We make prosthetic hardware, and our clinics keep asking for a complete above-knee leg, everything below the thigh socket, with a knee that adjusts itself electronically as the wearer walks. They want people to sit down, take stairs and catch a stumble without thinking about it. I'd like you to design it. Plan on 6,000 a year. We form and machine metal and mould plastics ourselves, but we have no laminating room and nobody trained for one, and long heat treatments go outside. I'm aiming for a factory cost of about $1,400.

It has to carry wearers up to 136 kg, so 1,334 N on the foot, and survive ISO 10328. The knee must resist 150 N m from straight to 60° of bend, and fold at least 115° for kneeling. For the first build the sound knee is 562 mm off the floor and the sound foot is 303 mm long (we're building a left). Other leg lengths should cost us next to nothing. It goes under ordinary trousers: no more than 100 mm wide and 120 mm deep at any height from the knee to the calf. Keep it under 3.1 kg.

The thigh sockets already have the usual modular adapter: a concave seat of 28 mm radius and four M8 screws that grip a four-sided pyramid. The fitter must be able to tilt the foot 6° any way with ordinary keys. It should walk 16 hours on a charge and refill overnight from our 12 V charger, which has a 3.5 mm barrel plug. People get caught in rain and drop into puddles, so IP67. If the power dies mid-step, the knee has to go stiff, not loose.

# The design

**What a stumble asks of the knee**

Two cases size the leg. The first is 150 N m of resistance anywhere from 0 to 60° of bend. The second is 1,334 N on the ball of the foot, about 125 mm ahead of the shin's axis.

A motor could supply the torque, but lowering a wearer at 150 N m and 1 rad/s is 150 W. A cell small enough for the shin holds about 8 Wh, or three minutes of that. Resisting costs almost nothing if the energy goes into oil. So the hip swings the knee, a hydraulic damper resists, and electricity only sets its valves.

**A cylinder behind the axis**

A rotary vane damper round the knee axis would be compact, but it needs seals with corners and takes the room of the bearings. A cylinder uses round stock seals, which also helps the cost.

The rod eye sits 25 mm behind the knee axis and the lower pivot 184 mm below it. The lever is 24.6 mm with the leg straight and 15.5 mm at 60°, so 60° decides. A 24 mm bore at 220 bar gives 452 mm² × 22 MPa = 10 kN, and 10 kN × 15.5 mm = 154 N m. A 20 mm bore would give only 107 N m.

The price is that the lever vanishes near 93°, where the eye passes its dead centre. At 70° the knee holds 113 N m. A relief valve opens at 220 bar, so an overload in bending makes the knee yield rather than burst.

**Two valves that small motors can turn**

Bending and straightening need separate resistances, so each has its own 6 mm rotary spool. Pressure pushes a spool out with 22 MPa × 28.3 mm² = 620 N. On a plain collar, at a friction of 0.1 and a 3.5 mm radius, that takes 0.22 N m; the 10 mm gearmotor peaks at 0.12. A small thrust ball bearing brings this down to about 0.01 N m, against 0.03 rated. The full 110° takes 0.18 s at 600°/s. Acetal couplers absorb 0.5 mm of offset between motor and spool.

The damper body is 6061 aluminium, sawn from one extruded section that holds both cylinder and valves. At the gland's seat the wall is 2.8 mm and carries about 108 MPa at 220 bar. The cylinder is honed and hard anodised. A sprung reservoir below takes the 2.2 ml that the 10 mm rod displaces over its 28 mm stroke.

**A shin that is pulled apart**

When the damper resists bending, it stretches the shin between knee axle and lower pivot with 10 kN. A laminate shell would suit, but we can't make one. Machined side plates would need a separate front wall and many screws. I choose one hollow A356 casting, poured in a permanent die on a sand core, with T6 done outside. Its wall is 2.6 mm. The rear is open for the damper, and the rim beside that opening thickens to over 4 mm. A rib 20 mm wide props each pivot boss on the floor; one of 11 mm would carry 145 MPa at relief pressure, against a yield of about 165.

A bridge between the cheeks takes both end stops. At full bend two TPU pads meet its web. At full extension the head's two lugs squeeze rubber bumpers by 0.6 mm and then land on the rims of their cups. With the load on the ball of the foot those rims carry 1,334 N × 129 mm / 33.5 mm = 5.1 kN.

**The knee head and the battery in its axle**

The head is a titanium forging in one piece with its pyramid, which saves a loaded joint. It turns on two needle bearings, 22 × 28 × 16, each taking about 5 kN from the damper. The axle needs 22 mm outside but not a solid middle, so its 19.25 mm bore holds an 18.7 × 53 mm lithium cell.

**Length, ankle and foot**

Leg length is one cut in a 34 mm aluminium tube with a 2 mm wall. It sits 40 mm deep in a slit clamp. Bending is 1,334 N × 125 mm / 1,500 mm³ = 111 MPa. 6061-T6 yields near 276, which the tube reaches at about 3.3 kN. The static ultimate force of ISO 10328 is higher, so the tube must be worked out for it and given a thicker wall or a stronger alloy if it falls short. A second pyramid at the ankle gives the fitter the same four-screw adjustment as at the socket.

A rigid foot would return nothing at toe-off, so the foot is sprung. One leaf as stiff as two would be 26 % thicker, and stressed 26 % more at the same deflection. I use two forged leaves of aged Ti-6Al-4V, mostly 9 to 10 mm thick, that slide on each other through a polyamide tape. Titanium bends about twice as far as steel at the same stress. A 3 mm base spring, a foam heel wedge and a moulded TPU shell complete the foot.

**Skin, wires and water**

A moulded TPU guard wraps the casting and closes at a rear seam, so it comes off for service. No cable crosses the knee: a probe in the frame reads a ring magnet in the head. Only the valve harness flexes, through the damper's 13° of swing. The main board is potted in its carrier, the cell sits behind an O-ring, and the harness connectors are sealed and keyed so that none can be swapped. The charging socket is in the rear of the shin under a flap. The flap's soft stopper alone would not keep a puddle out, and bare solder tags would get wet in the open shin, so the socket is a sealed one with potted tags. A diode on the main board keeps its contacts dead when the charger is off.

The valve board carries a 0.22 F store. Turning a spool through its range at the stalled 0.5 A takes 0.09 C and drops the store by 0.4 V.

**Building and servicing it**

The damper is built first, filled under vacuum and closed before the reservoir's spring goes in. It is pinned into the knee head, and both drop into the frame, which already holds its electronics. Then come the axles, the cell, the tube and the foot; the guard goes on last. With the guard off, the cell is changed from under the left side cap, without opening the knee.

**Check against the brief**

- Sitting, stairs and stumbles: not shown. The sensors and valves are in the model, but the control program has to be written and tried with wearers.
- Wearer of 136 kg and ISO 10328: to be tested. Each leaf bends at 1,334 N × 151 mm / 2 / 372 mm³ = 270 MPa, and curvature adds about a tenth, which makes 297 MPa. Titanium grade 2 yields near 275 MPa and would stay bent; aged Ti-6Al-4V yields near 1,000. The base spring and the pyramids are of the same alloy. The standard's tests are still to come, once the tube is settled.
- Frame strength: to be tested. I estimate 145 MPa × 11 / 20 = 80 MPa in the pivot ribs at relief pressure, against a yield of about 165. A heavy wearer on stairs comes near that at every step, so I count it as a repeated load: 40 MPa either way about a mean of 40. The cast alloy endures about 60 MPa × (1 − 40 / 230) = 50 MPa there. That is the thinnest margin in the casting that I know of. The bridge takes its 5.1 kN at every step too, and I still owe a sum for its stress.
- 150 N m up to 60°: to be tested. The sum gives 154 N m at 60°, but with a margin of only 3 %, a relief valve that opens a little early would miss it; each must stay shut up to 214 bar. The torque fades beyond.
- Bend of 115°: met, 130°.
- Knee height and foot length: met, 562 and 303 mm. Other heights need only another tube length.
- Trouser room: met, 88 mm wide and about 105 mm deep at the deepest height.
- Mass under 3.1 kg: to be weighed. I estimate about 2.82 kg, and a second flexion valve will come on top.
- Socket adapter: met, with a 28 mm dome and a four-sided pyramid.
- Foot tilt of 6°: missed toes up. The pyramid tilts 7° from the tube's axis, but the flat foot already uses 2.5° of that, which leaves 4.5°. The springs' seat on the adapter must take over those 2.5°. Beyond 5° the far screw must be 2 mm longer, so two of M8 × 16 come in the box.
- 16 hours: to be tested. The cell allows an average of 8.1 Wh / 16 h = 0.5 W. The 3.3 V rail may take 0.33 W of it, so the motors' share needs a sum first.
- Overnight charge: to be tested. 2.25 Ah at 0.3 A is 7.5 hours, plus the taper at the end. The socket takes the 3.5 mm plug.
- IP67: to be tested. The cell, both boards, the motors, the connectors and the charging socket are each sealed or potted; the immersion test must show that they stay dry.
- Stiff on power loss: missed. The spools have no return spring, so a jammed motor leaves its valve where it stands; the knee can only warn. Jammed open, the flexion valve would let the wearer fall, so it needs a second valve in series that a spring shuts and current holds open only while the spool obeys. Its room and its share of the 0.5 W have to be worked out.
- 6,000 a year without laminating: met; every form comes from a die, a mould, stock or a machine tool. Long heat treatments go outside.
- $1,400: not costed, which must be done before release. The single cast frame, the extruded damper section and the stock bearings and seals serve it.

The second valve and the adapter's tilted seat are not yet in the model that follows. I won't release it until they are.

design.py (build123d, millimetres) builds the pieces and their assembly, and ends with product, the parts list, where each made piece names the folder of its shop programs. Its other words: bodies: what moves as one, the first standing still; joins: how the copies of a body hold; joints: a tree, each at 0 in the pose drawn; after: joints that move first; holds_by: the pair that keeps a setting, or hand, or load; lifted: off the floor for this move; stops: copies that meet at the end of a range; loops: pins that close a linkage; springs: their two ends; cables: drawn only; order: each copy with the way it comes from, and how far; show: about six seconds of the product at work; stands: false if it is held, hung or bolted down; mounted: what a wall, door or bench holds; comes_out: pulls right out; flexes: a piece that bends as the hinge; bends: pressed aside as the other moves; part_of: the larger machine; carries: the load of its use; yearly: how many are made in a year; spec: the ratings, loads, sizes and flows of such a product; turn: leaves its place by turning; drives: what moves each axis. Part 1 of 4:

FILE: design.py
"""Above-knee prosthesis: microprocessor-controlled hydraulic knee in its guard, shin tube and spring foot.

x points to the toes. Knee pieces have their origin on the knee axis, damper pieces on the
lower pivot with z along the rod, the springs and the shell on the floor under the knee axis.
"""
import math
from bisect import bisect
from functools import cache
from itertools import accumulate

from build123d import *


# ---- Axes
KNEE_Z = 562  # knee axis over the floor
KNEE_RANGE = 130
EYE = (-25, 1.5)  # rod eye from the knee axis, x and z
PIVOT_Z = -184  # lower damper pivot from the knee axis
TUBE_X = 4  # shin tube ahead of the knee axis
DAMPER_L = math.hypot(EYE[0], EYE[1] - PIVOT_Z)
DAMPER_LEAN = math.degrees(math.atan2(-EYE[0], EYE[1] - PIVOT_Z))

# ---- Frame. Rows: z, back, front, half width, x of the widest line, fullness behind and in front
FRAME_ROWS = [(-254, -25, 25.5, 21, 4, 2.2, 2.1), (-228, -27, 29, 23, 4, 2.2, 2.1), (-212, -31.5, 30.5, 25.5, 3, 2.5, 2.2),
              (-186, -43, 34, 30, 1, 3, 2.2), (-155, -52, 38, 33, -1, 3.1, 2.3), (-125, -57, 41, 35, -3, 3.2, 2.4),
              (-90, -56, 43.5, 34.5, -2, 3.2, 2.5), (-52, -54, 44.5, 32.5, 0, 3.2, 2.7), (-15, -52, 47.5, 31.5, 0, 3.2, 3.1),
              (20, -52, 47, 31.5, 0, 3.2, 3.2)]
FRAME_WALL = 2.6
FRAME_END = FRAME_ROWS[0][0]
FRAME_TOP = FRAME_ROWS[-1][0]
FRAME_RIM = [(-60, -112), (-47, -99), (-36, -79), (-16.5, -52), (-8.8, -31), (-11.3, -19), (-15, -9), (-17.5, 0), (-12.5, 12.5), (0, 17.5), (22, 16.5), (40, 11.5), (52, 6)]
FRAME_EDGE_R = 2
# Under the knee the rim carries the damper's pull, and the wall thickens toward it. Rows: z, half width inside at the rim, and the x from which it thins again
RIM_ROWS, RIM_FADE = [(-88, 33, -36), (-62, 28.4, -14), (-44, 26.6, 4), (-32, 26.2, 1), (-8, 26.2, 0)], 30
CHEEK_IN, CHEEK_OUT, CHEEK_BOSS_R, WASHER_T = 26.1, 32, 16, 1
AXLE_SEAT, AXLE_SEAT_D = 32.8, 24  # raised seats of the axle's flange and ring, under which the side caps catch
BRIDGE_TOP, BRIDGE_BOTTOM, BRIDGE_WEB, BRIDGE_SHELF = -5, -27, 4, 3.5  # an angle from cheek to cheek takes both end stops
GUSSET_Y, GUSSET_Z, GUSSET_T = 11, -22.5, 4  # behind each flexion stop a gusset ties the bridge's web to the front wall
PROBE_Z, PROBE_D, PROBE_L = -15, 6, 10.5  # angle probe
CELL_JACK_X, CELL_JACK_D, CELL_JACK_L, CELL_JACK_SINK, CELL_PLUG_H = 18.7, 5, 4.5, 1, 2.4  # the cell's socket is sunk in the left cheek and faces the side cap
CLIP_X, CLIP_Y, CLIP_Z, CLIP_W, CLIP_H = -24, 30, -86, 10, 5  # a cable clip on each side wall
JACK_X, JACK_Y, JACK_Z, JACK_D, JACK_L = 8, 27, (-46, -54), 6.5, 13  # two sealed sockets on each side wall face the open back
JACK_PLUG_D, JACK_PLUG_L, JACK_PLUG_IN, JACK_KEY_W, JACK_KEY_H = 5, 14, 6, 0.8, 0.5
JACK_KEYS = {"charger": 60, "probe": 100, "servo": 140, "gauge": 180}  # angle of each pair's second key, so that no plug enters another's socket
GAUGE_X, GAUGE_Z, GAUGE_W, GAUGE_L = 36.7, -130, 8, 12  # strain gauge on the front wall
PIVOT_BOSS_D, PIVOT_BOSS_IN, PIVOT_BOSS_OUT, PIVOT_SEAT_D = 21, 13, 27.5, 14.5
PIVOT_RIB_Y, PIVOT_RIB_W = (15, 18.5), 20  # a rib props each pivot boss on the frame's floor: its edge at the boss and at the floor
CLAMP_TOP, CLAMP_SLIT, FRAME_FLOOR = -214, 2, -218  # the tube goes 40 in
TUBE_STOP_D, TUBE_STOP_BORE, TUBE_STOP_H = 39, 30, 3  # a collar over the clamp takes the tube's end
SLIT_SAW, SLIT_SAW_D = (-42, -240), 80  # where the saw for the clamp's slit stops, x and z
CLAMP_X, CLAMP_SCREW_Z, CLAMP_SEAT_Y = -18.5, (-243, -225), -7
GATE_X, GATE_Z = -56.6, -121  # flat where the casting is cut from its gate
PANEL_SEAT = (-43.6, -185, -21)  # x, z and tilt of the pad for the charging socket
PANEL_W, PANEL_H, PANEL_R, PANEL_T, PANEL_FLOOR, PAD_T = 23, 29, 9, 4.2, 1.4, 4
SOCKET_AT, SOCKET_D, SOCKET_PITCH, SOCKET_BORE = -3, 8, 0.75, 3.9
PEG_AT, PEG_D, PEG_BARB, PEG_TIP, FLAP_PEG_L = 8, 3, 0.45, 1.5, 3.5  # barbed pegs of the soft covers
FLAP_SEAM, FLAP_PLAY = [(9.8, -16), (9.3, -7), (8, 0), (6.2, 8), (6.4, 16)], 0.15  # half width and height of the flap's edge
FLAP_HOLLOW, FLAP_ROOM_R, FLAP_LIP, STOPPER_BORE, STOPPER_GRIP = 1.6, 6.6, 2.5, 2.5, 0.08  # its lower end overhangs the panel as a lip

# ---- Guard. Rows as for the frame
GUARD_ROWS = [(-264, -30, 31.5, 28.5, 3, 2.6, 2.2), (-243, -34, 34, 30.5, 2, 2.7, 2.2), (-224, -38.5, 36, 32.5, 1, 2.8, 2.2),
              (-188, -49, 41, 37.5, -2, 3, 2.3), (-155, -59, 45, 42, -6, 3.1, 2.4), (-128, -63.5, 47.5, 44, -8, 3.2, 2.5),
              (-90, -62.5, 49.5, 42.5, -5, 3.3, 2.6), (-54, -61, 50.5, 39.5, -1, 3.4, 2.7), (-30, -60, 57, 38.5, 0, 3.4, 2.7),
              (0, -60, 62, 38.5, 0, 3.4, 2.7), (32, -60, 62, 38, 0, 3.4, 2.7)]
GUARD_WALL = 3
GUARD_RIM = [(-66, -125), (-55, -105), (-46.5, -91), (-41, -80), (-31, -66), (-18.5, -49.5), (-11.5, -40), (-9, -31), (-12, -21), (-18, -11.5),
             (-21, 0), (-16, 14), (-5, 21.5), (10, 24), (28, 25), (42, 25), (53, 21), (65, 8)]
GUARD_HEM = [(-40, -241), (-31, -251.5), (-24, -258), (-12, -260.5), (6, -261), (22, -261), (40, -258)]
GUARD_EDGE_R = 3.2
KNEECAP = [(-45, 53.8), (-25, 56), (0, 57.3), (30, 56.2)]  # z and x of the kneecap's middle line
KNEECAP_R = 55  # its curve across the leg
BROW_Z, BROW_W = (33, 13), 14  # a bevel runs round the top and widens toward the kneecap: z of its lower edge at the back and the front, and its cutter's size
CREST = [(62, -46), (50, -39), (44, -36.5), (37, -41), (27, -55), (16, -71.5), (4, -92.5), (-6, -112), (-9.5, -129), (-9.5, -150), (-6.5, -180), (-2, -216), (4.5, -268)]
GROOVE = [(62, -50), (50, -46), (44, -44.5), (39, -49.5), (33, -57.5), (19, -78.5), (5.5, -102), (-3, -121), (-5, -135), (-3.8, -156), (0.5, -186), (6, -222), (13, -268)]
WINDOW = [(62, -56), (48, -51.5), (41.5, -53.5), (30.5, -68), (18.5, -88), (9, -105.5), (3, -120), (1.5, -135), (3, -158), (6.5, -186), (10, -214), (11.5, -224), (15, -232), (23, -237.5), (40, -245)]
BAND_DEPTH, LIP_DEPTH, GROOVE_DEPTH, GROOVE_W = 1.8, 3.3, 4.8, 1.6  # the rim steps down to a groove for a shield insert
GUARD_PLAY = 0.2
RIB_TOP, RIB_PITCH, RIB_COUNT, RIB_T, LONG_RIB_X = -48, 10, 19, 1.6, -21
BOSS_Y, BOSS_CROWN, BOSS_CROWN_X = 42, 100, -6  # boss over the side cap: its height, and the radius and place of its crown
BOSS_R, BOSS_TIP_X, BOSS_TIP_R, BOSS_FLARE = 15.5, 30, 11, 4.5
DIMPLE_R, DIMPLE_DEPTH = 8, 0.8
TOP_OPENING = (38, 29)  # front edge and half width
BACK_OPENING = [(31, 10), (31, -45), (27, -104)]  # half width and z
CHARGE_OPENING = [(20, -156), (12, -230)]
SEAM_W = 3
CLOSURE_SEATS = [(-61, -136, -5), (-31.8, -241, -11)]  # x, z and tilt
CLOSURE_L, CLOSURE_W, CLOSURE_T, HOOK_Y, HOOK_BARB = 28, 11, 2.4, 10, 0.8

# ---- Foot shell. Rows: x and z under the foot, x and z on the instep, inner and outer y, place of the widest line, fullness below and above
FOOT_ROWS = [(-57, 94, 56, 99.5, -31, 31, 0.5, 2.3, 2.1), (-63, 72, 60, 95, -32, 32, 0.46, 2.3, 2.1), (-69, 49, 63, 91.5, -33, 33, 0.42, 2.4, 2.1),
             (-73, 26, 66, 88.5, -34, 34, 0.38, 2.6, 2.1), (-69, 9, 69, 85.5, -35, 35, 0.34, 2.9, 2.1), (-52, 0.5, 72, 83, -35, 36, 0.32, 3.2, 2.1),
             (-25, 0, 76, 80, -35, 37, 0.32, 3.5, 2.1), (10, 2.5, 82, 75.5, -34, 39, 0.34, 3.5, 2.1), (48, 4.5, 92, 69.5, -35, 42, 0.35, 3.5, 2.1),
             (85, 2.5, 107, 61, -39, 45, 0.36, 3.8, 2.1), (120, 0, 126, 51, -45, 47, 0.38, 4, 2.2), (146, 0, 146, 40, -47, 46, 0.42, 4, 2.5),
             (166, 1.5, 166, 35.5, -45, 43, 0.46, 3.8, 3), (182, 4.5, 182, 33.5, -42, 33, 0.5, 3.4, 3.2)]
SHELL_WALL, TOE_WALL, SHELL_LIP, SHELL_LIP_T = 1.8, 3, 4.5, 4.5
PAD_EDGE, PAD_SLOPE, SIDE_RIBS, RIB_W = 0.5, 35, (-44, -32, 140, 160), 1.8  # the base spring lies on a solid pad from heel to toe, between four pairs of ribs
TOE_POCKET_L, TOE_WEB_Y, HEEL_CATCH, HEEL_WEB_Y, SHELL_PLAY = 12, 10, 6, 5, 0.1  # the base spring's tip sticks in two webs, its heel under a ledge
# Toes: x and y of the tip, y of the root, width, height at the knuckle
TOES = [(230, -27, -29, 28, 34.5), (224, -1.5, -5, 20, 36), (216, 12.5, 9, 20, 35), (206, 25.5, 21, 19, 33), (192, 37, 32, 18, 29)]
TOE_L, NAIL_DEPTH = 76, 0.5

# ---- Knee head and axle
HEAD_R, HEAD_W, EAR_R, FORK_GAP, FORK_FLOOR, FORK_CUTTER_D = 17, 50, 10.5, 18, -16, 80
FORK_LEAN = 4  # the fork's floor leans away from the rod eye's shank
NOSE_X, NOSE_TOP, NOSE_ROOT, NOSE_UNDER, NOSE_W = 36.5, 3, 12, -3, 9  # the two lugs of the nose meet the bumpers at full extension
FORGE_DRAFT = 5
DOME_R, DOME_RIM_R = 28, 18  # dome of the modular pyramid adapter
HEAD_DOME, HEAD_DOME_TILT = (2.5, 0.5), 11
BEARING_D, BEARING_L, AXLE_D, AXLE_BORE = 28, 16, 22, 19.25  # HK2216
AXLE_FLANGE_D, AXLE_TAIL, AXLE_GROOVE_D, AXLE_RING_T, AXLE_FLOOR = 25, 1.7, 21.2, 0.8, 1.2  # the bore is blind at the flange
PRESS = 0.02
BEARING_SEAT_D = BEARING_D - 2 * PRESS
CELL_D, CELL_L, LINER_T = 18.7, 53, 0.12  # protected 18500 cell in its sleeve
CELL_CAP_D, CELL_CAP_L, CELL_CAP_HOLE_X, CELL_CAP_HOLE_D, CELL_CAP_PULL_D, CELL_CAP_PULL_L = 19.5, 7, 4.5, 4, 3, 3.7  # seat of the cap that seals the cell in; the lead is potted in one hole, a screw in the other pulls it out
CELL_END = AXLE_SEAT + AXLE_TAIL - CELL_CAP_L
CELL_PAD_T = CELL_END - CELL_L + AXLE_SEAT + AXLE_TAIL - AXLE_FLOOR
BEARING_IN = HEAD_W / 2 - 0.3 - BEARING_L
MAGNET_D, MAGNET_BORE, MAGNET_L = 27.7, 23, 8
MAGNET_Y = MAGNET_L / 2 - BEARING_IN  # it lies against the right bearing
CAP_R, CAP_TIP_X, CAP_TIP_R, CAP_WALL, CAP_PEG_X, CAP_PEG_L, CAP_BEAD_END = 14.4, 22.5, 5, 1.4, 24, 5, 8
BALL_R, BALL_WALL, BALL_SCREW, BALL_SEAT, BALL_RIM_Z, BALL_NOTCH_X = 28, 1.6, (-12.5, 13), 1.5, -2, -1.5
STOP_SHIFT, STOP_W, STOP_Y, STOP_ARC, STOP_SINK = 3, 13, 17, 56, 0.7
BUMPER_D, BUMPER_H, BUMPER_Y, BUMPER_SQUEEZE, ANVIL_D = 8, 3, 14.5, 0.6, 12  # each bumper lies in a cup whose rim is the hard stop
BUSH_WALL = 1
PIN_D, PIN_BORE, PIN_L, PIN_BUSH_D, PIN_BUSH_L = 10, 6, 49, 12, 12
PIN_FLAT, PIN_FLAT_W, PIN_SCREW_L = 4.2, 3.2, 4  # the set screw stands between the shoulders of a flat
EAR_LEAN = math.degrees(math.asin((HEAD_R - EAR_R) / math.hypot(*EYE)))
EAR_RISE = math.degrees(math.atan2(EYE[1], -EYE[0]))
BALL_TILT = EAR_LEAN + EAR_RISE  # the ball cover lies on the flat under the ears
STOP_X = (EYE[0] - STOP_SHIFT) * math.cos(math.radians(KNEE_RANGE)) - EYE[1] * math.sin(math.radians(KNEE_RANGE)) + EAR_R
BUMPER_X, BUMPER_Z, ANVIL_Z = STOP_X + ANVIL_D / 2 + 0.2, NOSE_UNDER - BUMPER_H, NOSE_UNDER - BUMPER_SQUEEZE

# ---- Pyramid: the four-sided male adapter of modular leg prostheses, in one piece with its dome. Heights from the dome's centre
PYRAMID_W, PYRAMID_TOP, PYRAMID_SLOPE = 16.5, 36.3, 14
PYRAMID_D, PYRAMID_NECK_D, PYRAMID_FILLET = 20, 14.4, 2  # the turned cone that bevels its corners, and the blend into the dome
PYRAMID_FOOT = DOME_R - 0.25  # where each face runs out, measured along it
PYRAMID_FACE = PYRAMID_W / 2 * math.cos(math.radians(PYRAMID_SLOPE)) - PYRAMID_TOP * math.sin(math.radians(PYRAMID_SLOPE))

# ---- Damper
BLOCK = [(-3, 14.7), (-4, 21.5), (-27, 21.5), (-32, 8)]  # corners of the valve block's left half
BLOCK_HALF, FLUTE_DEPTH = BLOCK[1][1], 1.3  # a flute runs down each side of its back
WAIST_X, WAIST_Y, WAIST_Z, WAIST_R = -14, 15.2, (59, 121), 6  # pockets in its flanks
BLOCK_BACK, BLOCK_BOTTOM, BLOCK_TOP, BLOCK_BEVEL, BLOCK_R = BLOCK[-1][0], 49, 124, 10, 1.5
BARREL_D, BARREL_LOW_D, BARREL_END = 30, 28, 22  # the barrel is slimmer round the reservoir
BORE_D, BORE_END, SPRING_SEAT_D, SPRING_SEAT = 24, 63.5, 19.25, 59.5
GLAND_BORE, BORE_STEP = 24.4, 107.2  # the bore is wider at the upper port, so that no seal touches its edge on the way in
GLAND_THREAD, CAP_THREAD, THREAD_L = 26, 24, 8  # both 1 mm pitch
RESERVOIR_D, RESERVOIR_TOP = 22, 55.5
VALVE_X, VALVE_Y, VALVE_D, VALVE_TOP = -21.5, 11, 6, 65
THRUST_D, THRUST_H, SPOOL_COLLAR_D, SPOOL_COLLAR_H, STEM_D, STEM_END = 10, 4, 9, 1.5, 5, 42.7
SPOOL_RING_Z, SPOOL_HOLE_D, SPOOL_WINDOW_D, SPOOL_WINDOW_Z, SPOOL_LINK_Z = 57, 3, 2.2, 61.9, 59.2
SPOOL_SLOT_W, SPOOL_SLOT_L, SPOOL_SLOT_PLAY, SPOOL_SLOT_LEAD = 2.5, 3.3, 0.05, 0.3
NOTCH_W, NOTCH_R, NOTCH_ARC, VALVE_RANGE = 0.5, 1.8, 72, 110  # the windows shut at 58 degrees, the notches behind them meter on to 103
GALLERY_D, PORT_D, PLUG_L = 5, 4, 4
CHECK_X, CHECK_SEAT, CHECK_D, CHECK_L, CHECK_PLUG_SEAT, CHECK_PLUG_D, CHECK_PLUG_L = -20, 2.5, 5.5, 7.3, 13.8, 6, 6.5
RESERVOIR_PORT_Z, RETURN_Z, LOWER_PORT_Z, CHECK_Z, RELIEF_Z = 54.5, 61, 68, 78, 87  # heights of the cross drillings
FILL_Z, BLEED_Z, FILL_SEAT_D, FILL_SEAT_DEPTH = 88, 109, 8, 4
PLATE_T, CASE_SCREW, CASE_PEG, CASE_PEG_D = 2.5, (-8, 17.3), (-12.6, 12.2), 2
PLATE_SCREWS = [(-15.5, 17.3), (-28.2, 5.9)]  # each spool thrusts on the valve plate between two screws
GLAND_D, GLAND_H, GLAND_HEX, GLAND_HEX_H = 28, 10.5, 17, 6.5
GLAND_SPIGOT, GLAND_LAND = 13, 1  # its length in the block, and the land under its O-ring
BACKUP_BORE, BACKUP_T, BACKUP_SCARF, BACKUP_CUT = 22, 1, 30, 0.1  # a back-up ring on the O-ring's dry side shuts the gap round the spigot
SEAL_D, SEAL_H, SEAL_DEPTH, CLIP_GROOVE_D, WIPER_D, WIPER_H, GUIDE_L = 18, 5, 7.9, 19, 14, 3, 10
ROD_D, ROD_THREAD, ROD_THREAD_L = 10, 8, 9.6
EYE_R, EYE_W, EYE_SHANK, EYE_SHANK_D = 8.5, 17.5, 17, 13
PISTON_Z, PISTON_H, PISTON_D, PISTON_CUP, PISTON_HUB_D = 97, 11, 23.6, 5.5, 14
BAND_Z, BAND_W, BAND_T, SLIPPER_Z, SLIPPER_W, SLIPPER_T = 3, 4, 1.5, 8.1, 2.15, 1  # its guide band, and its PTFE seal on an O-ring
FLOAT_Z, FLOAT_H, FLOAT_CUP, FLOAT_CUP_D, FLOAT_NOSE_D, FLOAT_NOSE_H = 39.5, 10, 5, 16, 8, 2  # the reservoir piston keeps 1.5 ml in reserve with the knee straight
SETTING_THREAD, SETTING_THREAD_L = 3, 4  # a rod screwed in here holds it at that height while the damper is filled and closed
SHAFT_PLAY, SPOOL_PLAY = 0.03, 0.02
RING_CORD, RING_GROOVE_W, RING_SQUEEZE, RING_LEAD, RUN = 1.5, 2, 0.2, 0.5, 0.06  # O-rings, and the play of running fits
HARD_COAT = 0.025  # hard anodising in the cylinder and the reservoir, and on the reservoir piston; half of it grows outward
FLOAT_PLAY = RUN + 2 * HARD_COAT  # of the reservoir piston, before it and its bore are coated
LOWER_NECK_Z, LOWER_CUP_Z, LOWER_EYE_R, LOWER_EYE_W, LOWER_EYE_BEVEL = 14.5, 11, 9, 24, 4
LOCK_RING_H, LOCK_RING_HEX = 4, 27  # locks the lower cap with its eye square to the block
PIVOT_D, PIVOT_BUSH_D, PIVOT_BUSH_L, PIVOT_THREAD, PIVOT_THREAD_L, PIVOT_HEAD_H = 12, 14, 10, 8, 10, 4.4
EXTENSION_SPRING = dict(wire=1.1, outer=18.2, active_coils=7.5, free_length=84, fitted_length=PISTON_Z + PISTON_CUP - SPRING_SEAT)  # EN 15800 grade 1; it has room in its seats to swell as it closes
RESERVOIR_SPRING = dict(wire=2, outer=15.6, active_coils=7.5, free_length=46, fitted_length=FLOAT_Z + FLOAT_CUP - LOWER_CUP_Z)
GLAND_END = BLOCK_TOP - GLAND_SPIGOT
GLAND_TOP = BLOCK_TOP + GLAND_H + GLAND_HEX_H
BORE_RING_Z = GLAND_END + GLAND_LAND + RING_GROOVE_W / 2
ROD_END = PISTON_Z + PISTON_CUP
ROD_L = DAMPER_L - EYE_SHANK + ROD_THREAD_L - ROD_END
SPOOL_SHOULDER = BLOCK_BOTTOM + THRUST_H
PLATE_Z = BLOCK_BOTTOM - PLATE_T

# ---- Servo unit and main electronics
MOTOR_Z, MOTOR_D, MOTOR_L, MOTOR_GEARS, MOTOR_BOSS_D, MOTOR_BOSS_H, MOTOR_SHAFT, MOTOR_FLAT = 38.2, 10, 32, 16, 6, 0.7, 3, 2
COUPLER_D, COUPLER_H, COUPLER_SLOT, COUPLER_TONGUE_L, COUPLER_TONGUE_H, COUPLER_FLOAT = 7, 3.3, 2.3, 3.2, 3, 0.5
COUPLER_Z = STEM_END - COUPLER_H - 0.2
SUMP_BOTTOM, SEAT_PLAY, SEAT_RIB_T, SEAT_RIB_H = 2.5, 0.05, 1.4, 24  # each motor stands in the case's sump between two walls and two ribs
CASE_FRONT, CASE_BACK, CASE_HALF, CASE_BOTTOM, CASE_WALL, CASE_LUG_T, CASE_DRAFT = -16.1, -31.8, 17.4, 12, 1.2, 2, 0.55  # inner sizes at the top
MOTOR_LEADS, MOTOR_LEAD_Z = [side * VALVE_Y + k for side in (-1, 1) for k in (-4, 4)], 15.8
BOARD_T = 1
SERVO_BOARD_X, SERVO_BOARD_W, SERVO_BOARD_H, SERVO_BOARD_R = -27.1, 33, 33, 1
MAIN_BOARD_X, MAIN_BOARD_Z, MAIN_BOARD_W, MAIN_BOARD_H, MAIN_BOARD_R, MAIN_SCREW_PITCH = 35.5, -74, 30, 70, 2.5, 54  # x of the carrier's rim
PLUG_X, PLUG_Y = 9.5, -12  # sockets at the board's ends and sides
BEEPER_AT, SOUND_HOLE_D, SHAKER_AT, SHAKER_D, SHAKER_H, SHAKER_PADS = (-9, 13.5), 5, (-9.5, 28.5), 8, 2.7, [(-11, 22.8), (-8, 22.8)]
LEAD_D = {"cell": 1, "probe": 1.4, "charger": 1.6, "servo": 2, "gauge": 1.4}
# Where each lead leaves the main board, and the way that it goes
BOARD_LEADS = {"cell": (-MAIN_BOARD_W / 2, PLUG_Y, (-1, 0)), "gauge": (MAIN_BOARD_W / 2, PLUG_Y, (1, 0)), "probe": (PLUG_X, MAIN_BOARD_H / 2, (0, 1)),
               "charger": (-PLUG_X, -MAIN_BOARD_H / 2, (0, -1)), "servo": (PLUG_X, -MAIN_BOARD_H / 2, (0, -1))}
CARRIER_DEPTH, CARRIER_WALL, CARRIER_PLAY, CARRIER_LEDGE, CARRIER_BOSS_D, CARRIER_SEAT = 7.1, 1.2, 0.3, 0.6, 8.4, 4.2
POTTING_T, CARRIER_SPIGOT_D, BOARD_HOLE_D, PLUG_Z = 1, 4.3, 4.5, BOARD_T + 1.5  # resin over the board's back shuts the carrier
HARNESS_X, HARNESS_WAY = SERVO_BOARD_X - PLUG_Z, (3.2, 8)  # hole for the harness's plug in the servo case's floor

# ---- Shin tube and receiver
TUBE_D, TUBE_PLAY, TUBE_WALL, TUBE_BOTTOM, TUBE_TOP = 34, 0.04, 2, 205, KNEE_Z + CLAMP_TOP
ANKLE_Z, ANKLE_TILT, ANKLE_RANGE = 162, 2.5, 7  # centre of the lower dome
RECEIVER_SEAT_R, RECEIVER_D, RECEIVER_WAIST, RECEIVER_TOP_D, RECEIVER_BOTTOM_D = 16.5, 39, (35, 30), 36, 35
RECEIVER_POCKET, RECEIVER_POCKET_R, RECEIVER_POCKET_TOP, RECEIVER_SPIGOT, RECEIVER_SPIGOT_BORE = 25.7, 7, 39, 30, 28
SCALLOP_R, SCALLOP_FLOOR, SCALLOP_Z, SCALLOP_FILLET = 20, 17.4, 33.5, 3  # four hollows between the set screws
SET_SCREW_L, SET_SCREW_Z = 14, 33.3  # M8; z of the tip over the dome's centre. Beyond 5 degrees the fitter takes one 2 longer on the far side
RECEIVER_BOTTOM = math.sqrt(DOME_R ** 2 - RECEIVER_SEAT_R ** 2)
RECEIVER_TOP = TUBE_BOTTOM - ANKLE_Z

# ---- Foot adapter, from the centre of its dome
ADAPTER_TOP, ADAPTER_W, SEAT_X, SEAT_TOP = 20, 30, -12, 12.5
ADAPTER_SIDE = [(17.5, 15.5), (15.5, 6), (9.5, -21), (10.5, -27), (10, -34.5)]  # the front edge
ADAPTER_FLANGE = [(20, 2.5, 45.5, 40), (19, 2.5, 47, 41), (17, 2.5, 47.5, 41), (14.5, 2.5, 46, 36), (9, 1, 29, 24)]  # z, middle x, length and width
ADAPTER_POCKET = [(-4, 7), (-4, -29), (24, -29), (24, 8)]
ADAPTER_POCKET_DEPTH, ADAPTER_POCKET_DRAFT, ADAPTER_EDGE_R = 7.8, 7, 1.5
ADAPTER_HOLLOW_D, ADAPTER_HOLLOW_DEPTH = 10, 18.5  # a lightening hole between the bolts
BOLT_Z, BOLT_L, BOLT_PLATE_T, BOLT_PLATE_W = (1.5, -23), 35, 2.5, 19

# ---- Foot springs. A path is a list of straights (length) and bends (radius, angle; + turns toward the toes)
SPRING_T, TOE_T, TIP_T, BASE_T = 9, 9.5, 4.5, 3
SPRING_PATH = [47, 5, (70, -19), 9.5, (42, 90), 53, (120, 16.5)]  # the rear spring's front face
CLAMPED, BELLY = 1, 4  # the station at which the adapter ends, and the step that is the great bend
REAR_TAIL, TAIL_T = [30, 26, 17], [7.5, TIP_T, TIP_T]  # the rear spring runs on to the toe: it tapers, then takes the bolts
FRONT_T, REAR_T = [SPRING_T, SPRING_T, 8.5, SPRING_T, 10, 10, 6, 2.5], [SPRING_T] * 4 + [10, 10, TOE_T, TOE_T]  # at the start and after each step
SPRING_W = [26, 32, 32, 29, 23, 20, 20, 19, 20, 26, 26]  # at the same places
TAPE_T, TAPE_W = 0.5, 18  # below the adapter the leaves stand apart and bear on each other through a slide tape
SPRING_PULL = 53  # the dies open so many degrees ahead of upright
TOE_BOLTS, TOE_BOLT_HOLE = [(158, 7), (158, -7)], 4.5
BASE_TOE = [(30, 16), 14]  # ahead of the rear spring it turns up into the toes
BASE_BACK = [72, (150, -6), 13, (250, 7), 93]  # its upper face, from there back
BASE_SIDE, BASE_TIP_R = [(-46, 15), (-6, 17), (45, 10), (100, 9), (125, 18)], 12  # x and half width
FLEX_RANGE = [-10, 5]  # toes up and down under load
WEDGE_W, WEDGE_HEEL, WEDGE_FRONT, WEDGE_ARC = 28, -51, 10, (196, 251)  # microcellular polyurethane of 550 kg/m3 and 7 MPa, from the heel's end up the springs' back


# ======== Shapes that several pieces share

def outline(x0, z0, x1, z1, y0, y1, mid, n0, n1):
    """A rounded section that spans from (x0, z0) to (x1, z1) and from y0 to y1. n: 2 is an ellipse, 4 is squarish."""
    a, b = Vector(x0, 0, z0), Vector(x1, 0, z1)
    centre, across, edges = a + (b - a) * mid + Vector(0, (y0 + y1) / 2, 0), Vector(0, (y1 - y0) / 2, 0), []
    for reach, n in (((a - b) * mid, n0), ((b - a) * (1 - mid), n1)):
        turns = [(math.cos(k * math.pi / 120), math.sin(k * math.pi / 120)) for k in range(121)]
        fine = [centre + (across * c + reach * s) / (abs(c) ** n + abs(s) ** n) ** (1 / n) for c, s in turns]
        run = [0, *accumulate((q - p).length for p, q in zip(fine, fine[1:]))]
        spots = [(bisect(run, s := run[-1] * k / 12) - 1, s) for k in range(1, 12)]
        points = [fine[0], *(fine[i] + (fine[i + 1] - fine[i]) * ((s - run[i]) / (run[i + 1] - run[i])) for i, s in spots), fine[-1]]
        way = reach.normalized() * (run[-1] / 12)
        edges.append(Edge.make_spline(points, [way, -way], parameters=list(range(13)), scale=False))
    return Wire(edges)


def even(rows, count):
    """Rows at even steps, on smooth curves through the given ones."""
    steps = [max(math.dist(a[:2], b[:2]), math.dist(a[2:4], b[2:4]), abs(a[4] - b[4]), abs(a[5] - b[5])) for a, b in zip(rows, rows[1:])]
    rates = [[(v - u) / h for u, v in zip(a, b)] for a, b, h in zip(rows, rows[1:], steps)]
    slopes = [rates[0], *([2 * p * q / (p + q) if p * q > 0 else 0 for p, q in zip(a, b)] for a, b in zip(rates, rates[1:])), rates[-1]]
    out = []
    for i in range(count):
        s, k = i * sum(steps) / (count - 1), 0
        while k < len(steps) - 1 and s > steps[k]:
            s, k = s - steps[k], k + 1
        t, h = s / steps[k], steps[k]
        out.append([(1 + 2 * t) * (1 - t) ** 2 * a + t * (1 - t) ** 2 * h * p + t * t * (3 - 2 * t) * b + t * t * (t - 1) * h * q
                    for a, b, p, q in zip(rows[k], rows[k + 1], slopes[k], slopes[k + 1])])
    return out


def inset(rows, wall):
    """The same rows, one wall further in."""
    out = []
    for k, (x0, z0, x1, z1, y0, y1, mid, n0, n1) in enumerate(rows):
        before, after, span = rows[max(k - 1, 0)], rows[min(k + 1, len(rows) - 1)], math.hypot(x1 - x0, z1 - z0)
        u, v = (x1 - x0) / span, (z1 - z0) / span
        ways = [(after[i] - before[i], after[i + 1] - before[i + 1]) for i in (0, 2)]
        a, b = (wall * math.hypot(dx, dz) / abs(dx * v - dz * u) for dx, dz in ways)
        run = (math.hypot(*ways[0]) + math.hypot(*ways[1])) / 2
        c, d = (wall * math.hypot(1, (after[i] - before[i]) / run) for i in (4, 5))
        out.append((x0 + u * a, z0 + v * a, x1 - u * b, z1 - v * b, y0 + c, y1 - d, (mid * span - a) / (span - a - b), n0, n1))
    return out


def domed(rows, depth):
    """Rows that run along x, with a dome of that depth on the last."""
    x, z0, _, z1, y0, y1, *rest = rows[-1]
    y, z = (y0 + y1) / 2, z0 + (z1 - z0) * rest[0]
    rings = [(x + depth * math.sqrt(1 - f * f), f) for f in (0.95, 0.85, 0.7, 0.5, 0.3, 0.15)]
    return [*rows, *((at, z + (z0 - z) * f, at, z + (z1 - z) * f, y + (y0 - y) * f, y + (y1 - y) * f, *rest) for at, f in rings)]


def lofted(rows):
    return Solid.make_loft([outline(*row) for row in rows])


def shin_body(rows, wall):
    """The smooth body of the frame or the guard, one wall further in."""
    return lofted(inset(even([(back, z, front, z, -half, half, (mid - back) / (front - back), *n) for z, back, front, half, mid, *n in rows], 22), wall))


def beside(points, gap):
    """The points of a line, moved to its left by gap."""
    ways = [(Vector(points[min(k + 1, len(points) - 1)]) - Vector(points[max(k - 1, 0)])).normalized() for k in range(len(points))]
    return [(x - way.Y * gap, z + way.X * gap) for (x, z), way in zip(points, ways)]


def zone(curve, *corners):
    """All that lies, seen from the side, between a smooth line and some corners."""
    with BuildPart() as part:
        with BuildSketch(Plane.XZ.offset(-70)):
            with BuildLine():
                Spline(*curve)
                Polyline(curve[-1], *corners, curve[0])
            make_face()
        extrude(amount=140)
    return part.part


def opening(rows, radius, start, end):
    """A window through the back, from its half widths and heights, between two values of x."""
    with BuildPart() as part:
        with BuildSketch(Plane.YZ.offset(start)) as window:
            Polygon(*rows[::-1], *((-y, z) for y, z in rows), align=None)
            fillet(window.vertices(), radius)
        extrude(amount=end - start)
    return part.part


def teardrop(radius, tip_x, tip_r):
    """A circle drawn out to a smaller one."""
    lean = math.asin((radius - tip_r) / tip_x)
    s, c = math.sin(lean), math.cos(lean)
    with BuildSketch() as sketch:
        with BuildLine():
            big = ThreePointArc((radius * s, radius * c), (-radius, 0), (radius * s, -radius * c))
            small = ThreePointArc((tip_x + tip_r * s, -tip_r * c), (tip_x + tip_r, 0), (tip_x + tip_r * s, tip_r * c))
            Line(big @ 1, small @ 0)
            Line(small @ 1, big @ 0)
        make_face()
    return sketch.sketch


def side_plane(side, y, z=0):
    """A plane at the left (1) or right (-1) of the leg that faces outward; its x points to the toes."""
    return Plane((0, side * y, z), x_dir=(1, 0, 0), z_dir=(0, side, 0))


def back_plane(x, z, tilt):
    """A plane on the back of the shin that faces outward; its x runs across the leg."""
    return Plane((x, 0, z), x_dir=(0, -1, 0), z_dir=(-math.cos(math.radians(tilt)), 0, math.sin(math.radians(tilt))))


def tilted(x, z, angle):
    """A plane through (x, 0, z) whose z leans back by angle."""
    return Plane(Location((x, 0, z), (0, -angle, 0)))


def turned(profile):
    """A solid of revolution about z from its radii and heights."""
    with BuildPart() as part:
        with BuildSketch(Plane.XZ):
            Polygon(*profile, align=None)
        revolve(axis=Axis.Z)
    return part.part


def ring(outer, bore, height):
    return turned([(bore / 2, 0), (outer / 2, 0), (outer / 2, height), (bore / 2, height)])


def drilling(at, along, *steps, point=118, lead=0):
    """The room that drills and taps clear from a point: (diameter, depth) for each, the last with its point. lead: chamfer at the mouth."""
    profile, depth = [(0, -1), (steps[0][0] / 2 + lead, -1), (steps[0][0] / 2 + lead, 0)], lead
    for d, end in steps:
        profile += [(d / 2, depth), (d / 2, end)]
        depth = end
    profile.append((0, depth + steps[-1][0] / 2 / math.tan(math.radians(point / 2))))
    return Plane(at, z_dir=along) * turned(list(dict.fromkeys(profile)))


def peg(length, root=0):
    """A soft peg along -z from root, whose barb catches behind a wall that ends so far under z = 0."""
    r = PEG_D / 2
    return turned([(0, root), (r, root), (r, -length), (r + PEG_BARB, -length - 0.2), (r - 0.4, -length - PEG_TIP), (0, -length - PEG_TIP)])


def crown(side, drop):
    """What lies within the curved top of a side boss, less drop."""
    with BuildPart() as part:
        with Locations((BOSS_CROWN_X, side * (BOSS_Y - BOSS_CROWN), 0)):
            Cylinder(BOSS_CROWN - drop, 60)
    return part.part


UP = Align.CENTER, Align.CENTER, Align.MIN
DOWN = Align.CENTER, Align.CENTER, Align.MAX
SIDES = 1, -1


# ======== Guard

def kneecap_cutter(wall):
    """What lies in front of the kneecap's face."""
    with BuildPart() as cutter:
        for z, x in KNEECAP:
            with BuildSketch(Plane.XY.offset(z * 1.2)):
                with BuildLine():
                    arc = CenterArc((x - KNEECAP_R, 0), KNEECAP_R - wall, -50, 100)
                    Polyline(arc @ 1, (80, 40), (80, -40), arc @ 0)
                make_face()
        loft()
    return cutter.part


def brow_cutter(wall):
    """What lies over the bevel round the top."""
    _, back, front, half, mid, *n = GUARD_ROWS[-2]
    rows = [(back + step, BROW_Z[0] + step - wall * math.sqrt(2), front - step, BROW_Z[1] + step - wall * math.sqrt(2), step - half, half - step, (mid - back) / (front - back), *n) for step in (-2, BROW_W)]
    with BuildPart() as cutter:
        extrude(Face(outline(*rows[0])), amount=BROW_W, dir=(0, 0, 1))
        add(lofted(rows), mode=Mode.SUBTRACT)
    return cutter.part


def side_boss(side, radius, tip_x, tip_r, flare, drop):
    """A teardrop on the cheek with a crowned top, drop under the top of the guard's boss; the sizes hold at its top."""
    with BuildPart() as boss:
        for y, grow in ((CHEEK_OUT, flare), (BOSS_Y + 1, 0)):
            with BuildSketch(side_plane(side, y)):
                add(teardrop(radius + grow, tip_x, tip_r + grow))
        loft()
        add(crown(side, drop), mode=Mode.INTERSECT)
    return boss.part


@cache
def guard_outside():
    front = (90, -280), (90, -40)
    with BuildPart() as guard:
        add(shin_body(GUARD_ROWS, 0))
        add(kneecap_cutter(0), mode=Mode.SUBTRACT)
        add(zone(GUARD_RIM, (90, 50), (-90, 50)), mode=Mode.SUBTRACT)
        add(zone(GUARD_HEM, (60, -290), (-60, -290)), mode=Mode.SUBTRACT)
        add(zone(CREST, *front) - shin_body(GUARD_ROWS, BAND_DEPTH), mode=Mode.SUBTRACT)
        add(zone(GROOVE, *front) - shin_body(GUARD_ROWS, LIP_DEPTH), mode=Mode.SUBTRACT)
        groove = zone(beside(GROOVE, -GROOVE_W / 2), *front) - zone(beside(GROOVE, GROOVE_W / 2), (95, -285), (95, -45))
        add(groove - shin_body(GUARD_ROWS, GROOVE_DEPTH), mode=Mode.SUBTRACT)
        add([side_boss(side, BOSS_R, BOSS_TIP_X, BOSS_TIP_R, BOSS_FLARE, 0) for side in SIDES])
        with Locations(*((0, side * (BOSS_Y + DIMPLE_R - DIMPLE_DEPTH), 0) for side in SIDES)):
            Sphere(DIMPLE_R, mode=Mode.SUBTRACT)  # dimples that mark the knee axis
        with Locations(*(back_plane(*seat) for seat in CLOSURE_SEATS)):
            Box(CLOSURE_L + 0.6, CLOSURE_W + 0.6, 6, align=UP, mode=Mode.SUBTRACT)
    return guard.part


def guard_inside(wall):
    """The guard's skin, so much further in."""
    front = (90, -280), (90, -30)
    with BuildPart() as room:
        add(shin_body(GUARD_ROWS, wall))
        add([kneecap_cutter(wall), brow_cutter(wall)], mode=Mode.SUBTRACT)
        add(zone(beside(GUARD_RIM, -wall), (90, 50), (-90, 50)), mode=Mode.SUBTRACT)
        add(zone(beside(GUARD_HEM, wall), (60, -290), (-60, -290)), mode=Mode.SUBTRACT)
        add(zone(beside(CREST, -wall), *front) - shin_body(GUARD_ROWS, BAND_DEPTH + wall - 0.3), mode=Mode.SUBTRACT)
        add(zone(beside(GROOVE, -wall), *front), mode=Mode.SUBTRACT)
        grow = (GUARD_WALL - wall) / 3
        add([side_boss(side, CAP_R - 0.3 + grow, CAP_TIP_X, CAP_TIP_R - 0.3 + grow, 0.5, wall) for side in SIDES])
        with Locations(*(back_plane(*seat).offset(-wall) for seat in CLOSURE_SEATS)):
            Box(3 * CLOSURE_L, CLOSURE_W + 4 * wall, 12, align=UP, mode=Mode.SUBTRACT)
    return room.part


def guard_room():
    with BuildPart() as room:
        add(guard_inside(GUARD_WALL))
        with Locations(*((0, 0, RIB_TOP - k * RIB_PITCH) for k in range(RIB_COUNT))):
            Box(160, 120, RIB_T, mode=Mode.SUBTRACT)
        with Locations((LONG_RIB_X, 0, RIB_TOP - 2 * RIB_PITCH)):
            Box(RIB_T, 120, (RIB_COUNT - 4) * RIB_PITCH, align=DOWN, mode=Mode.SUBTRACT)
    return room.part


def guard_openings():
    """What the guard leaves free: the front window, the top, the back, the charging flap and the seam."""
    with BuildPart() as top:
        with BuildSketch(Plane.XY.offset(4)) as plan:
            Polygon((TOP_OPENING[0], TOP_OPENING[1]), (-50, TOP_OPENING[1]), (-50, -TOP_OPENING[1]), (TOP_OPENING[0], -TOP_OPENING[1]), align=None)
            fillet(plan.vertices(), 15)
        extrude(amount=40)
    with BuildPart() as seam:
        with Locations((-50, 0, -185)):
            Box(70, SEAM_W, 180)
    return [zone(WINDOW, (90, -245), (90, -56)), top.part, opening(BACK_OPENING, 11, -80, 2), opening(CHARGE_OPENING, 6, -80, -15), seam.part]


@cache
def make_guard():
    with BuildPart() as guard:
        add(guard_outside())
        add(guard_room(), mode=Mode.SUBTRACT)
        rim = max(guard.faces().filter_by(GeomType.EXTRUSION), key=lambda face: face.bounding_box(optimal=False).max.Z)
        fillet(rim.edges(), GUARD_EDGE_R)
        add(brow_cutter(0), mode=Mode.SUBTRACT)
        add(shin_body([(FRAME_END - 12, *FRAME_ROWS[0][1:]), *FRAME_ROWS], -GUARD_PLAY), mode=Mode.SUBTRACT)  # the ribs bear on the frame
        for room in guard_openings():
            add(room, mode=Mode.SUBTRACT)
        with Locations((0, 0, PIVOT_Z)):
            Cylinder(PIVOT_SEAT_D / 2 + 0.5, 2 * (PIVOT_BOSS_OUT + PIVOT_HEAD_H + 0.3), rotation=(90, 0, 0), mode=Mode.SUBTRACT)
        with Locations(*(back_plane(*seat) for seat in CLOSURE_SEATS)), Locations((HOOK_Y, 0), (-HOOK_Y, 0)):
            Box(2.6, 6.4, 2 * GUARD_WALL + 2, mode=Mode.SUBTRACT)  # slots for the closures' hooks
    return guard.part


def make_closure():
    with BuildPart() as closure:
        with BuildSketch(Plane.XZ):
            with BuildLine():
                top = ThreePointArc((-CLOSURE_L / 2, 1.2), (0, CLOSURE_T), (CLOSURE_L / 2, 1.2))
                Polyline(top @ 1, (CLOSURE_L / 2, 0), (-CLOSURE_L / 2, 0), top @ 0)
            make_face()
        extrude(amount=CLOSURE_W / 2, both=True, taper=0.6)
        with BuildSketch(Plane.XZ):  # two hooks draw the seam shut; their barbs catch under the wall
            Polygon((HOOK_Y - 1.3, 0.5), (HOOK_Y - 1.3, -GUARD_WALL), (HOOK_Y - 1.3 - HOOK_BARB, -GUARD_WALL), (HOOK_Y - 1.3 - HOOK_BARB, -GUARD_WALL - 0.4),
                    (HOOK_Y - 0.8, -GUARD_WALL - 1.4), (HOOK_Y + 0.3, -GUARD_WALL - 1.4), (HOOK_Y + 0.3, 0.5), align=None)
            mirror(about=Plane.YZ)
        extrude(amount=3, both=True)
    return closure.part

# ======== Frame

def frame_bosses(stock):
    """What stands on the inner wall: cheek bosses, the thick rim, the pivot's ribs, the bridge with its cups and gussets, the tube's stop, and the seats of pivot, board, gauge, clips and sockets."""
    with BuildPart() as bosses:
        with Locations(*(side_plane(side, CHEEK_IN - stock) for side in SIDES)):
            Cylinder(CHEEK_BOSS_R, 10, align=UP)
        with BuildPart():
            for z, y, x in RIM_ROWS:
                with BuildSketch(Plane.XY.offset(z)):
                    Polygon((-50, y), (x, y), (x + RIM_FADE, y + 8), (-50, y + 8), align=None)
            loft(ruled=True)
            mirror(about=Plane.XZ)
        with Locations(*(side_plane(side, PIVOT_BOSS_IN, PIVOT_Z) for side in SIDES)):
            Cylinder(PIVOT_BOSS_D / 2, 24, align=UP)
        with BuildPart():
            with BuildSketch(Plane.YZ):
                top = PIVOT_Z - 2  # the boss is wider than the rib here
                Polygon((PIVOT_RIB_Y[0], top), (PIVOT_RIB_Y[1], FRAME_FLOOR), (CHEEK_OUT, FRAME_FLOOR), (CHEEK_OUT, top), align=None)
            extrude(amount=PIVOT_RIB_W / 2, both=True)
            mirror(about=Plane.XZ)
        with BuildPart():
            with BuildSketch(Plane.XZ) as bridge:
                web, shelf = STOP_X + BRIDGE_WEB, BRIDGE_TOP - BRIDGE_SHELF
                Polygon((STOP_X, BRIDGE_TOP), (STOP_X, BRIDGE_BOTTOM), (web, BRIDGE_BOTTOM), (web, shelf), (52, shelf), (52, BRIDGE_TOP), align=None)
                fillet(bridge.vertices(), 1.5)
            extrude(amount=CHEEK_OUT, both=True)
            with Locations(*(side_plane(side, GUSSET_Y, GUSSET_Z) for side in SIDES)), Locations((web, 0)):
                Box(52 - web, GUSSET_T, CHEEK_OUT - GUSSET_Y, align=(Align.MIN, Align.CENTER, Align.MIN))
            with Locations((BUMPER_X, 0, ANVIL_Z + stock)), GridLocations(0, 2 * BUMPER_Y, 1, 2):
                Cylinder(ANVIL_D / 2, BRIDGE_SHELF + stock, align=DOWN)
            Sphere(BALL_R + 1.2, rotation=(90, 0, 0), mode=Mode.SUBTRACT)  # room for the ball cover
        with Locations((TUBE_X, 0, CLAMP_TOP + TUBE_STOP_H)):
            Cylinder(TUBE_STOP_D / 2, CLAMP_TOP + TUBE_STOP_H - FRAME_FLOOR + 1, align=DOWN)
        with Locations((GAUGE_X, 0, GAUGE_Z)):
            Box(10, GAUGE_W + 1, GAUGE_L + 1, align=(Align.MIN, Align.CENTER, Align.CENTER))
        with Locations(*(side_plane(side, CLIP_Y, CLIP_Z) for side in SIDES)), Locations((CLIP_X, 0)):
            Box(CLIP_W + 0.5, CLIP_W + 0.5, 6, align=UP)
        with Locations(*(side_plane(side, JACK_Y, sum(JACK_Z) / 2) for side in SIDES)), Locations((JACK_X + JACK_L / 2, 0)):
            Box(JACK_L, JACK_Z[0] - JACK_Z[1] + JACK_D, 6, align=UP)
        with Locations(Plane.YZ.offset(MAIN_BOARD_X)), Locations((0, MAIN_BOARD_Z)), GridLocations(0, MAIN_SCREW_PITCH, 1, 2):
            Cylinder(4, 15, align=UP)
        with Locations(back_plane(*PANEL_SEAT).offset(-PAD_T)), Locations((0, SOCKET_AT)):
            Cylinder(7.5, 10, align=UP)
    return bosses.part


def frame_room(stock=0):
    with BuildPart() as room:
        add(shin_body([*FRAME_ROWS, (FRAME_TOP + 12, *FRAME_ROWS[-1][1:])], FRAME_WALL))
        split(bisect_by=Plane.XY.offset(FRAME_FLOOR))
        fillet(room.faces().filter_by(Plane.XY).sort_by(Axis.Z)[0].edges(), 2)
        add(frame_bosses(stock), mode=Mode.SUBTRACT)
    return room.part


def frame_outside(stock=0):
    """The frame's skin, with flat pads for the side caps and the panel; stock is left on those that are milled."""
    with BuildPart() as frame:
        add(shin_body(FRAME_ROWS, 0))
        fillet(frame.faces().filter_by(Plane.XY).sort_by(Axis.Z)[0].edges(), FRAME_EDGE_R)
        for side in SIDES:
            with BuildSketch(side_plane(side, AXLE_SEAT + stock)):
                add(teardrop(CAP_R + 0.4, CAP_TIP_X, CAP_TIP_R + 0.4))
            extrude(amount=-7 - stock, taper=-3)
        with BuildSketch(back_plane(*PANEL_SEAT)):
            RectangleRounded(PANEL_W, PANEL_H, PANEL_R)
        extrude(amount=-2.5)
    return frame.part


def frame_rim():
    return zone(FRAME_RIM, (70, 45), (-80, 45), (-80, -112))


@cache
def make_frame():
    panel = back_plane(*PANEL_SEAT)
    with BuildPart() as frame:
        add(frame_outside())
        add(frame_room(), mode=Mode.SUBTRACT)
        add(frame_rim(), mode=Mode.SUBTRACT)
        split(bisect_by=Plane.YZ.offset(GATE_X))
        with BuildSketch(panel):
            RectangleRounded(PANEL_W, PANEL_H, PANEL_R)
        extrude(amount=3, mode=Mode.SUBTRACT)
        with Locations(*(side_plane(side, CHEEK_OUT) for side in SIDES)):
            add(ring(2 * (CAP_TIP_X + CAP_TIP_R + 2), AXLE_SEAT_D, 2), mode=Mode.SUBTRACT)
        Cylinder((AXLE_D - PRESS) / 2, 2 * AXLE_SEAT + 2, rotation=(90, 0, 0), mode=Mode.SUBTRACT)
        clamp = CLAMP_TOP - FRAME_END
        add(drilling((TUBE_X, 0, FRAME_END), (0, 0, 1), (TUBE_D, clamp), (TUBE_STOP_BORE, clamp + TUBE_STOP_H + 1), point=180, lead=0.6), mode=Mode.SUBTRACT)
        with BuildSketch(Plane.XZ), Locations((SLIT_SAW[0], SLIT_SAW[1] - 20)):
            SlotCenterToCenter(40, SLIT_SAW_D, rotation=90)
        extrude(amount=CLAMP_SLIT / 2, both=True, mode=Mode.SUBTRACT)
        holes = [drilling((CLAMP_X, -26, z), (0, 1, 0), (9, 26 + CLAMP_SEAT_Y), (5.5, 26), (5, 52)) for z in CLAMP_SCREW_Z]
        holes.append(drilling((CELL_JACK_X, CHEEK_OUT, 0), (0, -1, 0), (CELL_JACK_D + 0.1, 8)))
        holes.append(drilling((STOP_X, MAGNET_Y, PROBE_Z), (1, 0, 0), (PROBE_D + 0.1, BRIDGE_WEB + 1)))
        holes += [drilling(panel.from_local_coords((0, at)), -panel.z_dir, (d, PAD_T + 1)) for at, d in ((SOCKET_AT, SOCKET_D), (PEG_AT, PEG_D))]
        for side in SIDES:
            inward = 0, -side, 0
            holes.append(drilling((0, side * AXLE_SEAT, 0), inward, (AXLE_D - PRESS, 1), point=180, lead=0.3))
            holes.append(drilling((CAP_PEG_X, side * CHEEK_OUT, 0), inward, (PEG_D, 7)))
            holes.append(drilling((0, side * (PIVOT_BOSS_OUT + 3), PIVOT_Z), inward, (PIVOT_SEAT_D, 3), (PIVOT_D, 20)))
            holes.append(drilling((0, side * PIVOT_BOSS_OUT, PIVOT_Z), inward, (PIVOT_D, 1), point=180, lead=0.3))
            holes.append(drilling((BUMPER_X, side * BUMPER_Y, ANVIL_Z), (0, 0, -1), (BUMPER_D + 0.5, ANVIL_Z - BUMPER_Z), point=180))
            holes.append(drilling((MAIN_BOARD_X, 0, MAIN_BOARD_Z + side * MAIN_SCREW_PITCH / 2), (1, 0, 0), (2.5, 4.5), (2.05, 5.3), point=140))
        for hole in holes:
            add(hole, mode=Mode.SUBTRACT)
    return frame.part


def make_side_cap():
    """Drawn for the left cheek, on the knee axis."""
    with BuildPart() as cap:
        add(side_boss(1, CAP_R - 0.4, CAP_TIP_X, CAP_TIP_R - 0.4, 0.4, GUARD_WALL + 0.1))
        with BuildPart(mode=Mode.SUBTRACT):
            with BuildSketch(side_plane(1, CHEEK_OUT)):
                add(teardrop(AXLE_FLANGE_D / 2, CELL_JACK_X - 0.4, 3.2))
            extrude(amount=10, taper=1)
            add(crown(1, GUARD_WALL + CAP_WALL), mode=Mode.INTERSECT)
            with BuildSketch(side_plane(1, AXLE_SEAT + AXLE_TAIL)):  # a stud keeps the cell's cap in
                Circle(1.5)
            extrude(amount=8, taper=-2, mode=Mode.SUBTRACT)
        with BuildPart():  # a bead catches under the axle's flange or ring
            wall, tip, top = AXLE_FLANGE_D / 2, AXLE_SEAT_D / 2 + 0.05, AXLE_SEAT - CHEEK_OUT - 0.05
            add(side_plane(1, CHEEK_OUT) * turned([(wall + 0.5, 0), (tip + 0.3, 0), (tip, 0.3), (tip, top), (wall + 0.5, top)]))
            split(bisect_by=Plane.YZ.offset(CAP_BEAD_END), keep=Keep.BOTTOM)
        with Locations(side_plane(1, CHEEK_OUT)), Locations((CAP_PEG_X, 0)):
            add(peg(CAP_PEG_L))
    return cap.part


def panel_blank():
    """Panel and flap as one body."""
    with BuildPart() as panel:
        with BuildSketch():
            RectangleRounded(PANEL_W, PANEL_H, PANEL_R)
        extrude(amount=PANEL_T, taper=8)
        fillet(panel.faces().sort_by(Axis.Z)[-1].edges(), 1.2)
    return panel.part


def flap_plan(gap):
    """All that lies between the flap's two seams, so much wider."""
    right = [(x + gap, y) for x, y in FLAP_SEAM]
    left = [(-x, y) for x, y in right]
    with BuildSketch() as plan:
        with BuildLine():
            Spline(*right)
            Spline(*left)
            Line(right[0], left[0])
            Line(right[-1], left[-1])
        make_face()
    return plan.sketch


def make_rear_panel():
    with BuildPart() as panel:
        add(panel_blank())
        with BuildSketch(Plane.XY.offset(PANEL_FLOOR)):
            add(flap_plan(FLAP_PLAY))
        extrude(amount=PANEL_T, dir=(0, 0, 1), mode=Mode.SUBTRACT)
        with BuildSketch(), Locations((0, FLAP_LIP - PANEL_H / 2)):  # room for a nail under the flap's lip
            Rectangle(PANEL_W, 2 * FLAP_LIP, align=(Align.CENTER, Align.MAX))
        extrude(amount=PANEL_T, mode=Mode.SUBTRACT)
        with Locations((0, SOCKET_AT)):
            Cylinder(SOCKET_D / 2 + 0.1, 2 * PANEL_T, mode=Mode.SUBTRACT)
        with Locations((0, PEG_AT)):
            Cylinder(PEG_D / 2 + 0.1, 2 * PANEL_T, mode=Mode.SUBTRACT)
        with BuildSketch() as hollows:  # the two wings are cored out from behind
            RectangleRounded(PANEL_W - 3.2, PANEL_H - 3.2, PANEL_R - 1.6)
            add(flap_plan(1.3), mode=Mode.SUBTRACT)
            with Locations((0, PEG_AT - 2)):
                Rectangle(PANEL_W, 6, mode=Mode.INTERSECT)
        extrude(hollows.sketch, amount=PANEL_T - PANEL_FLOOR, dir=(0, 0, 1), mode=Mode.SUBTRACT)
    return panel.part


def make_flap():
    with BuildPart() as flap:
        with BuildSketch(Plane.XY.offset(PANEL_FLOOR)):
            add(flap_plan(0))
        extrude(amount=PANEL_T, dir=(0, 0, 1))
        add(panel_blank(), mode=Mode.INTERSECT)
        with BuildSketch(Plane.XY.offset(PANEL_FLOOR)), Locations((0, SOCKET_AT - 1)):  # goes over the socket's flange
            add(teardrop(FLAP_ROOM_R, PEG_AT - SOCKET_AT + 1, FLAP_ROOM_R - 2), rotation=90)
        extrude(amount=FLAP_HOLLOW, taper=1, mode=Mode.SUBTRACT)
        with Locations((0, PEG_AT)):
            add(peg(FLAP_PEG_L, PANEL_FLOOR + FLAP_HOLLOW))  # tether
        with Locations((0, SOCKET_AT, PANEL_FLOOR + FLAP_HOLLOW)):  # a hollow stopper in the socket's mouth
            Cone(SOCKET_BORE / 2, SOCKET_BORE / 2 + 2 * STOPPER_GRIP, FLAP_HOLLOW + 1, align=DOWN)
            Cylinder(STOPPER_BORE / 2, FLAP_HOLLOW + 1, align=DOWN, mode=Mode.SUBTRACT)
    return flap.part


def carrier_ways():
    """Notches in the carrier's rim and ledge for the five plugs."""
    with BuildPart() as ways:
        with BuildSketch():
            for x, y, (u, v) in BOARD_LEADS.values():
                with Locations((x + u, y + v)):
                    Rectangle(*((5, 7) if u else (7, 5)))
        extrude(amount=POTTING_T + PLUG_Z + 1.6, taper=1)
    return ways.part


def carrier_blank():
    with BuildPart() as carrier:
        with BuildSketch():
            rim = CARRIER_PLAY + CARRIER_WALL
            RectangleRounded(MAIN_BOARD_W + 2 * rim, MAIN_BOARD_H + 2 * rim, MAIN_BOARD_R + CARRIER_WALL)
        extrude(amount=CARRIER_DEPTH, taper=1.5)
        fillet(carrier.faces().sort_by(Axis.Z)[-1].edges(), 1.5)
    return carrier.part


def board_plan(gap):
    """The main board's outline, so much wider."""
    with BuildSketch() as plan:
        RectangleRounded(MAIN_BOARD_W + 2 * gap, MAIN_BOARD_H + 2 * gap, MAIN_BOARD_R + min(gap, 0))
    return plan.sketch


@cache
def make_board_carrier():
    """A cup with its rim on z = 0; the board is its inner lid and lies on a ledge, and the screws pass through spigots, outside the sealed room."""
    shoulder = POTTING_T + BOARD_T
    with BuildPart() as carrier:
        add(carrier_blank())
        extrude(board_plan(CARRIER_PLAY), amount=shoulder, taper=1.5, mode=Mode.SUBTRACT)
        extrude(board_plan(-CARRIER_LEDGE), amount=CARRIER_DEPTH - CARRIER_WALL, taper=1, mode=Mode.SUBTRACT)
        fillet(carrier.faces().filter_by(Plane.XY).sort_by(Axis.Z)[-2].edges(), 0.5)
        with GridLocations(0, MAIN_SCREW_PITCH, 1, 2):
            with Locations((0, 0, shoulder)):
                Cone(CARRIER_BOSS_D / 2 - 0.3, CARRIER_BOSS_D / 2, CARRIER_DEPTH - shoulder - 0.5, align=UP)
            Cylinder(CARRIER_SPIGOT_D / 2, shoulder, align=UP)
            with Locations((0, 0, CARRIER_SEAT)):
                Cone(2.6, 2.8, CARRIER_DEPTH, align=UP, mode=Mode.SUBTRACT)
            Cylinder(1.35, 2 * CARRIER_DEPTH, mode=Mode.SUBTRACT)
        add(carrier_ways(), mode=Mode.SUBTRACT)
        with Locations(BEEPER_AT):
            Hole(SOUND_HOLE_D / 2)
    return carrier.part


def make_main_board():
    with BuildPart() as board:
        with BuildSketch():
            add(board_plan(0))
            with GridLocations(0, MAIN_SCREW_PITCH, 1, 2):
                Circle(BOARD_HOLE_D / 2, mode=Mode.SUBTRACT)
        extrude(amount=BOARD_T)
    return board.part


def make_board_seal():
    """A paste that stands where it is laid: it beds the board's edge and walls the five notches up round their leads."""
    with BuildPart() as paste:
        with Locations((0, 0, POTTING_T)):
            Box(2 * MAIN_BOARD_W, 2 * MAIN_BOARD_H, BOARD_T, align=UP)
        with BuildPart():
            add(carrier_ways())
            extrude(board_plan(CARRIER_PLAY), amount=POTTING_T, taper=1.5, mode=Mode.SUBTRACT)
        add(carrier_blank(), mode=Mode.INTERSECT)
        add(make_board_carrier(), mode=Mode.SUBTRACT)
        extrude(board_plan(0), amount=CARRIER_DEPTH, mode=Mode.SUBTRACT)
        for name, (x, y, way) in BOARD_LEADS.items():
            with Locations(Plane((x, y, POTTING_T + PLUG_Z), z_dir=(*way, 0))):
                Cylinder(LEAD_D[name] / 2, 6, mode=Mode.SUBTRACT)
    return paste.part


def make_board_potting():
    """Resin over the board's back, in the tray that board, rim and paste make."""
    with BuildPart() as resin:
        extrude(board_plan(CARRIER_PLAY), amount=POTTING_T, taper=1.5)
        with GridLocations(0, MAIN_SCREW_PITCH, 1, 2):
            Cylinder(CARRIER_SPIGOT_D / 2, CARRIER_DEPTH, mode=Mode.SUBTRACT)
    return resin.part
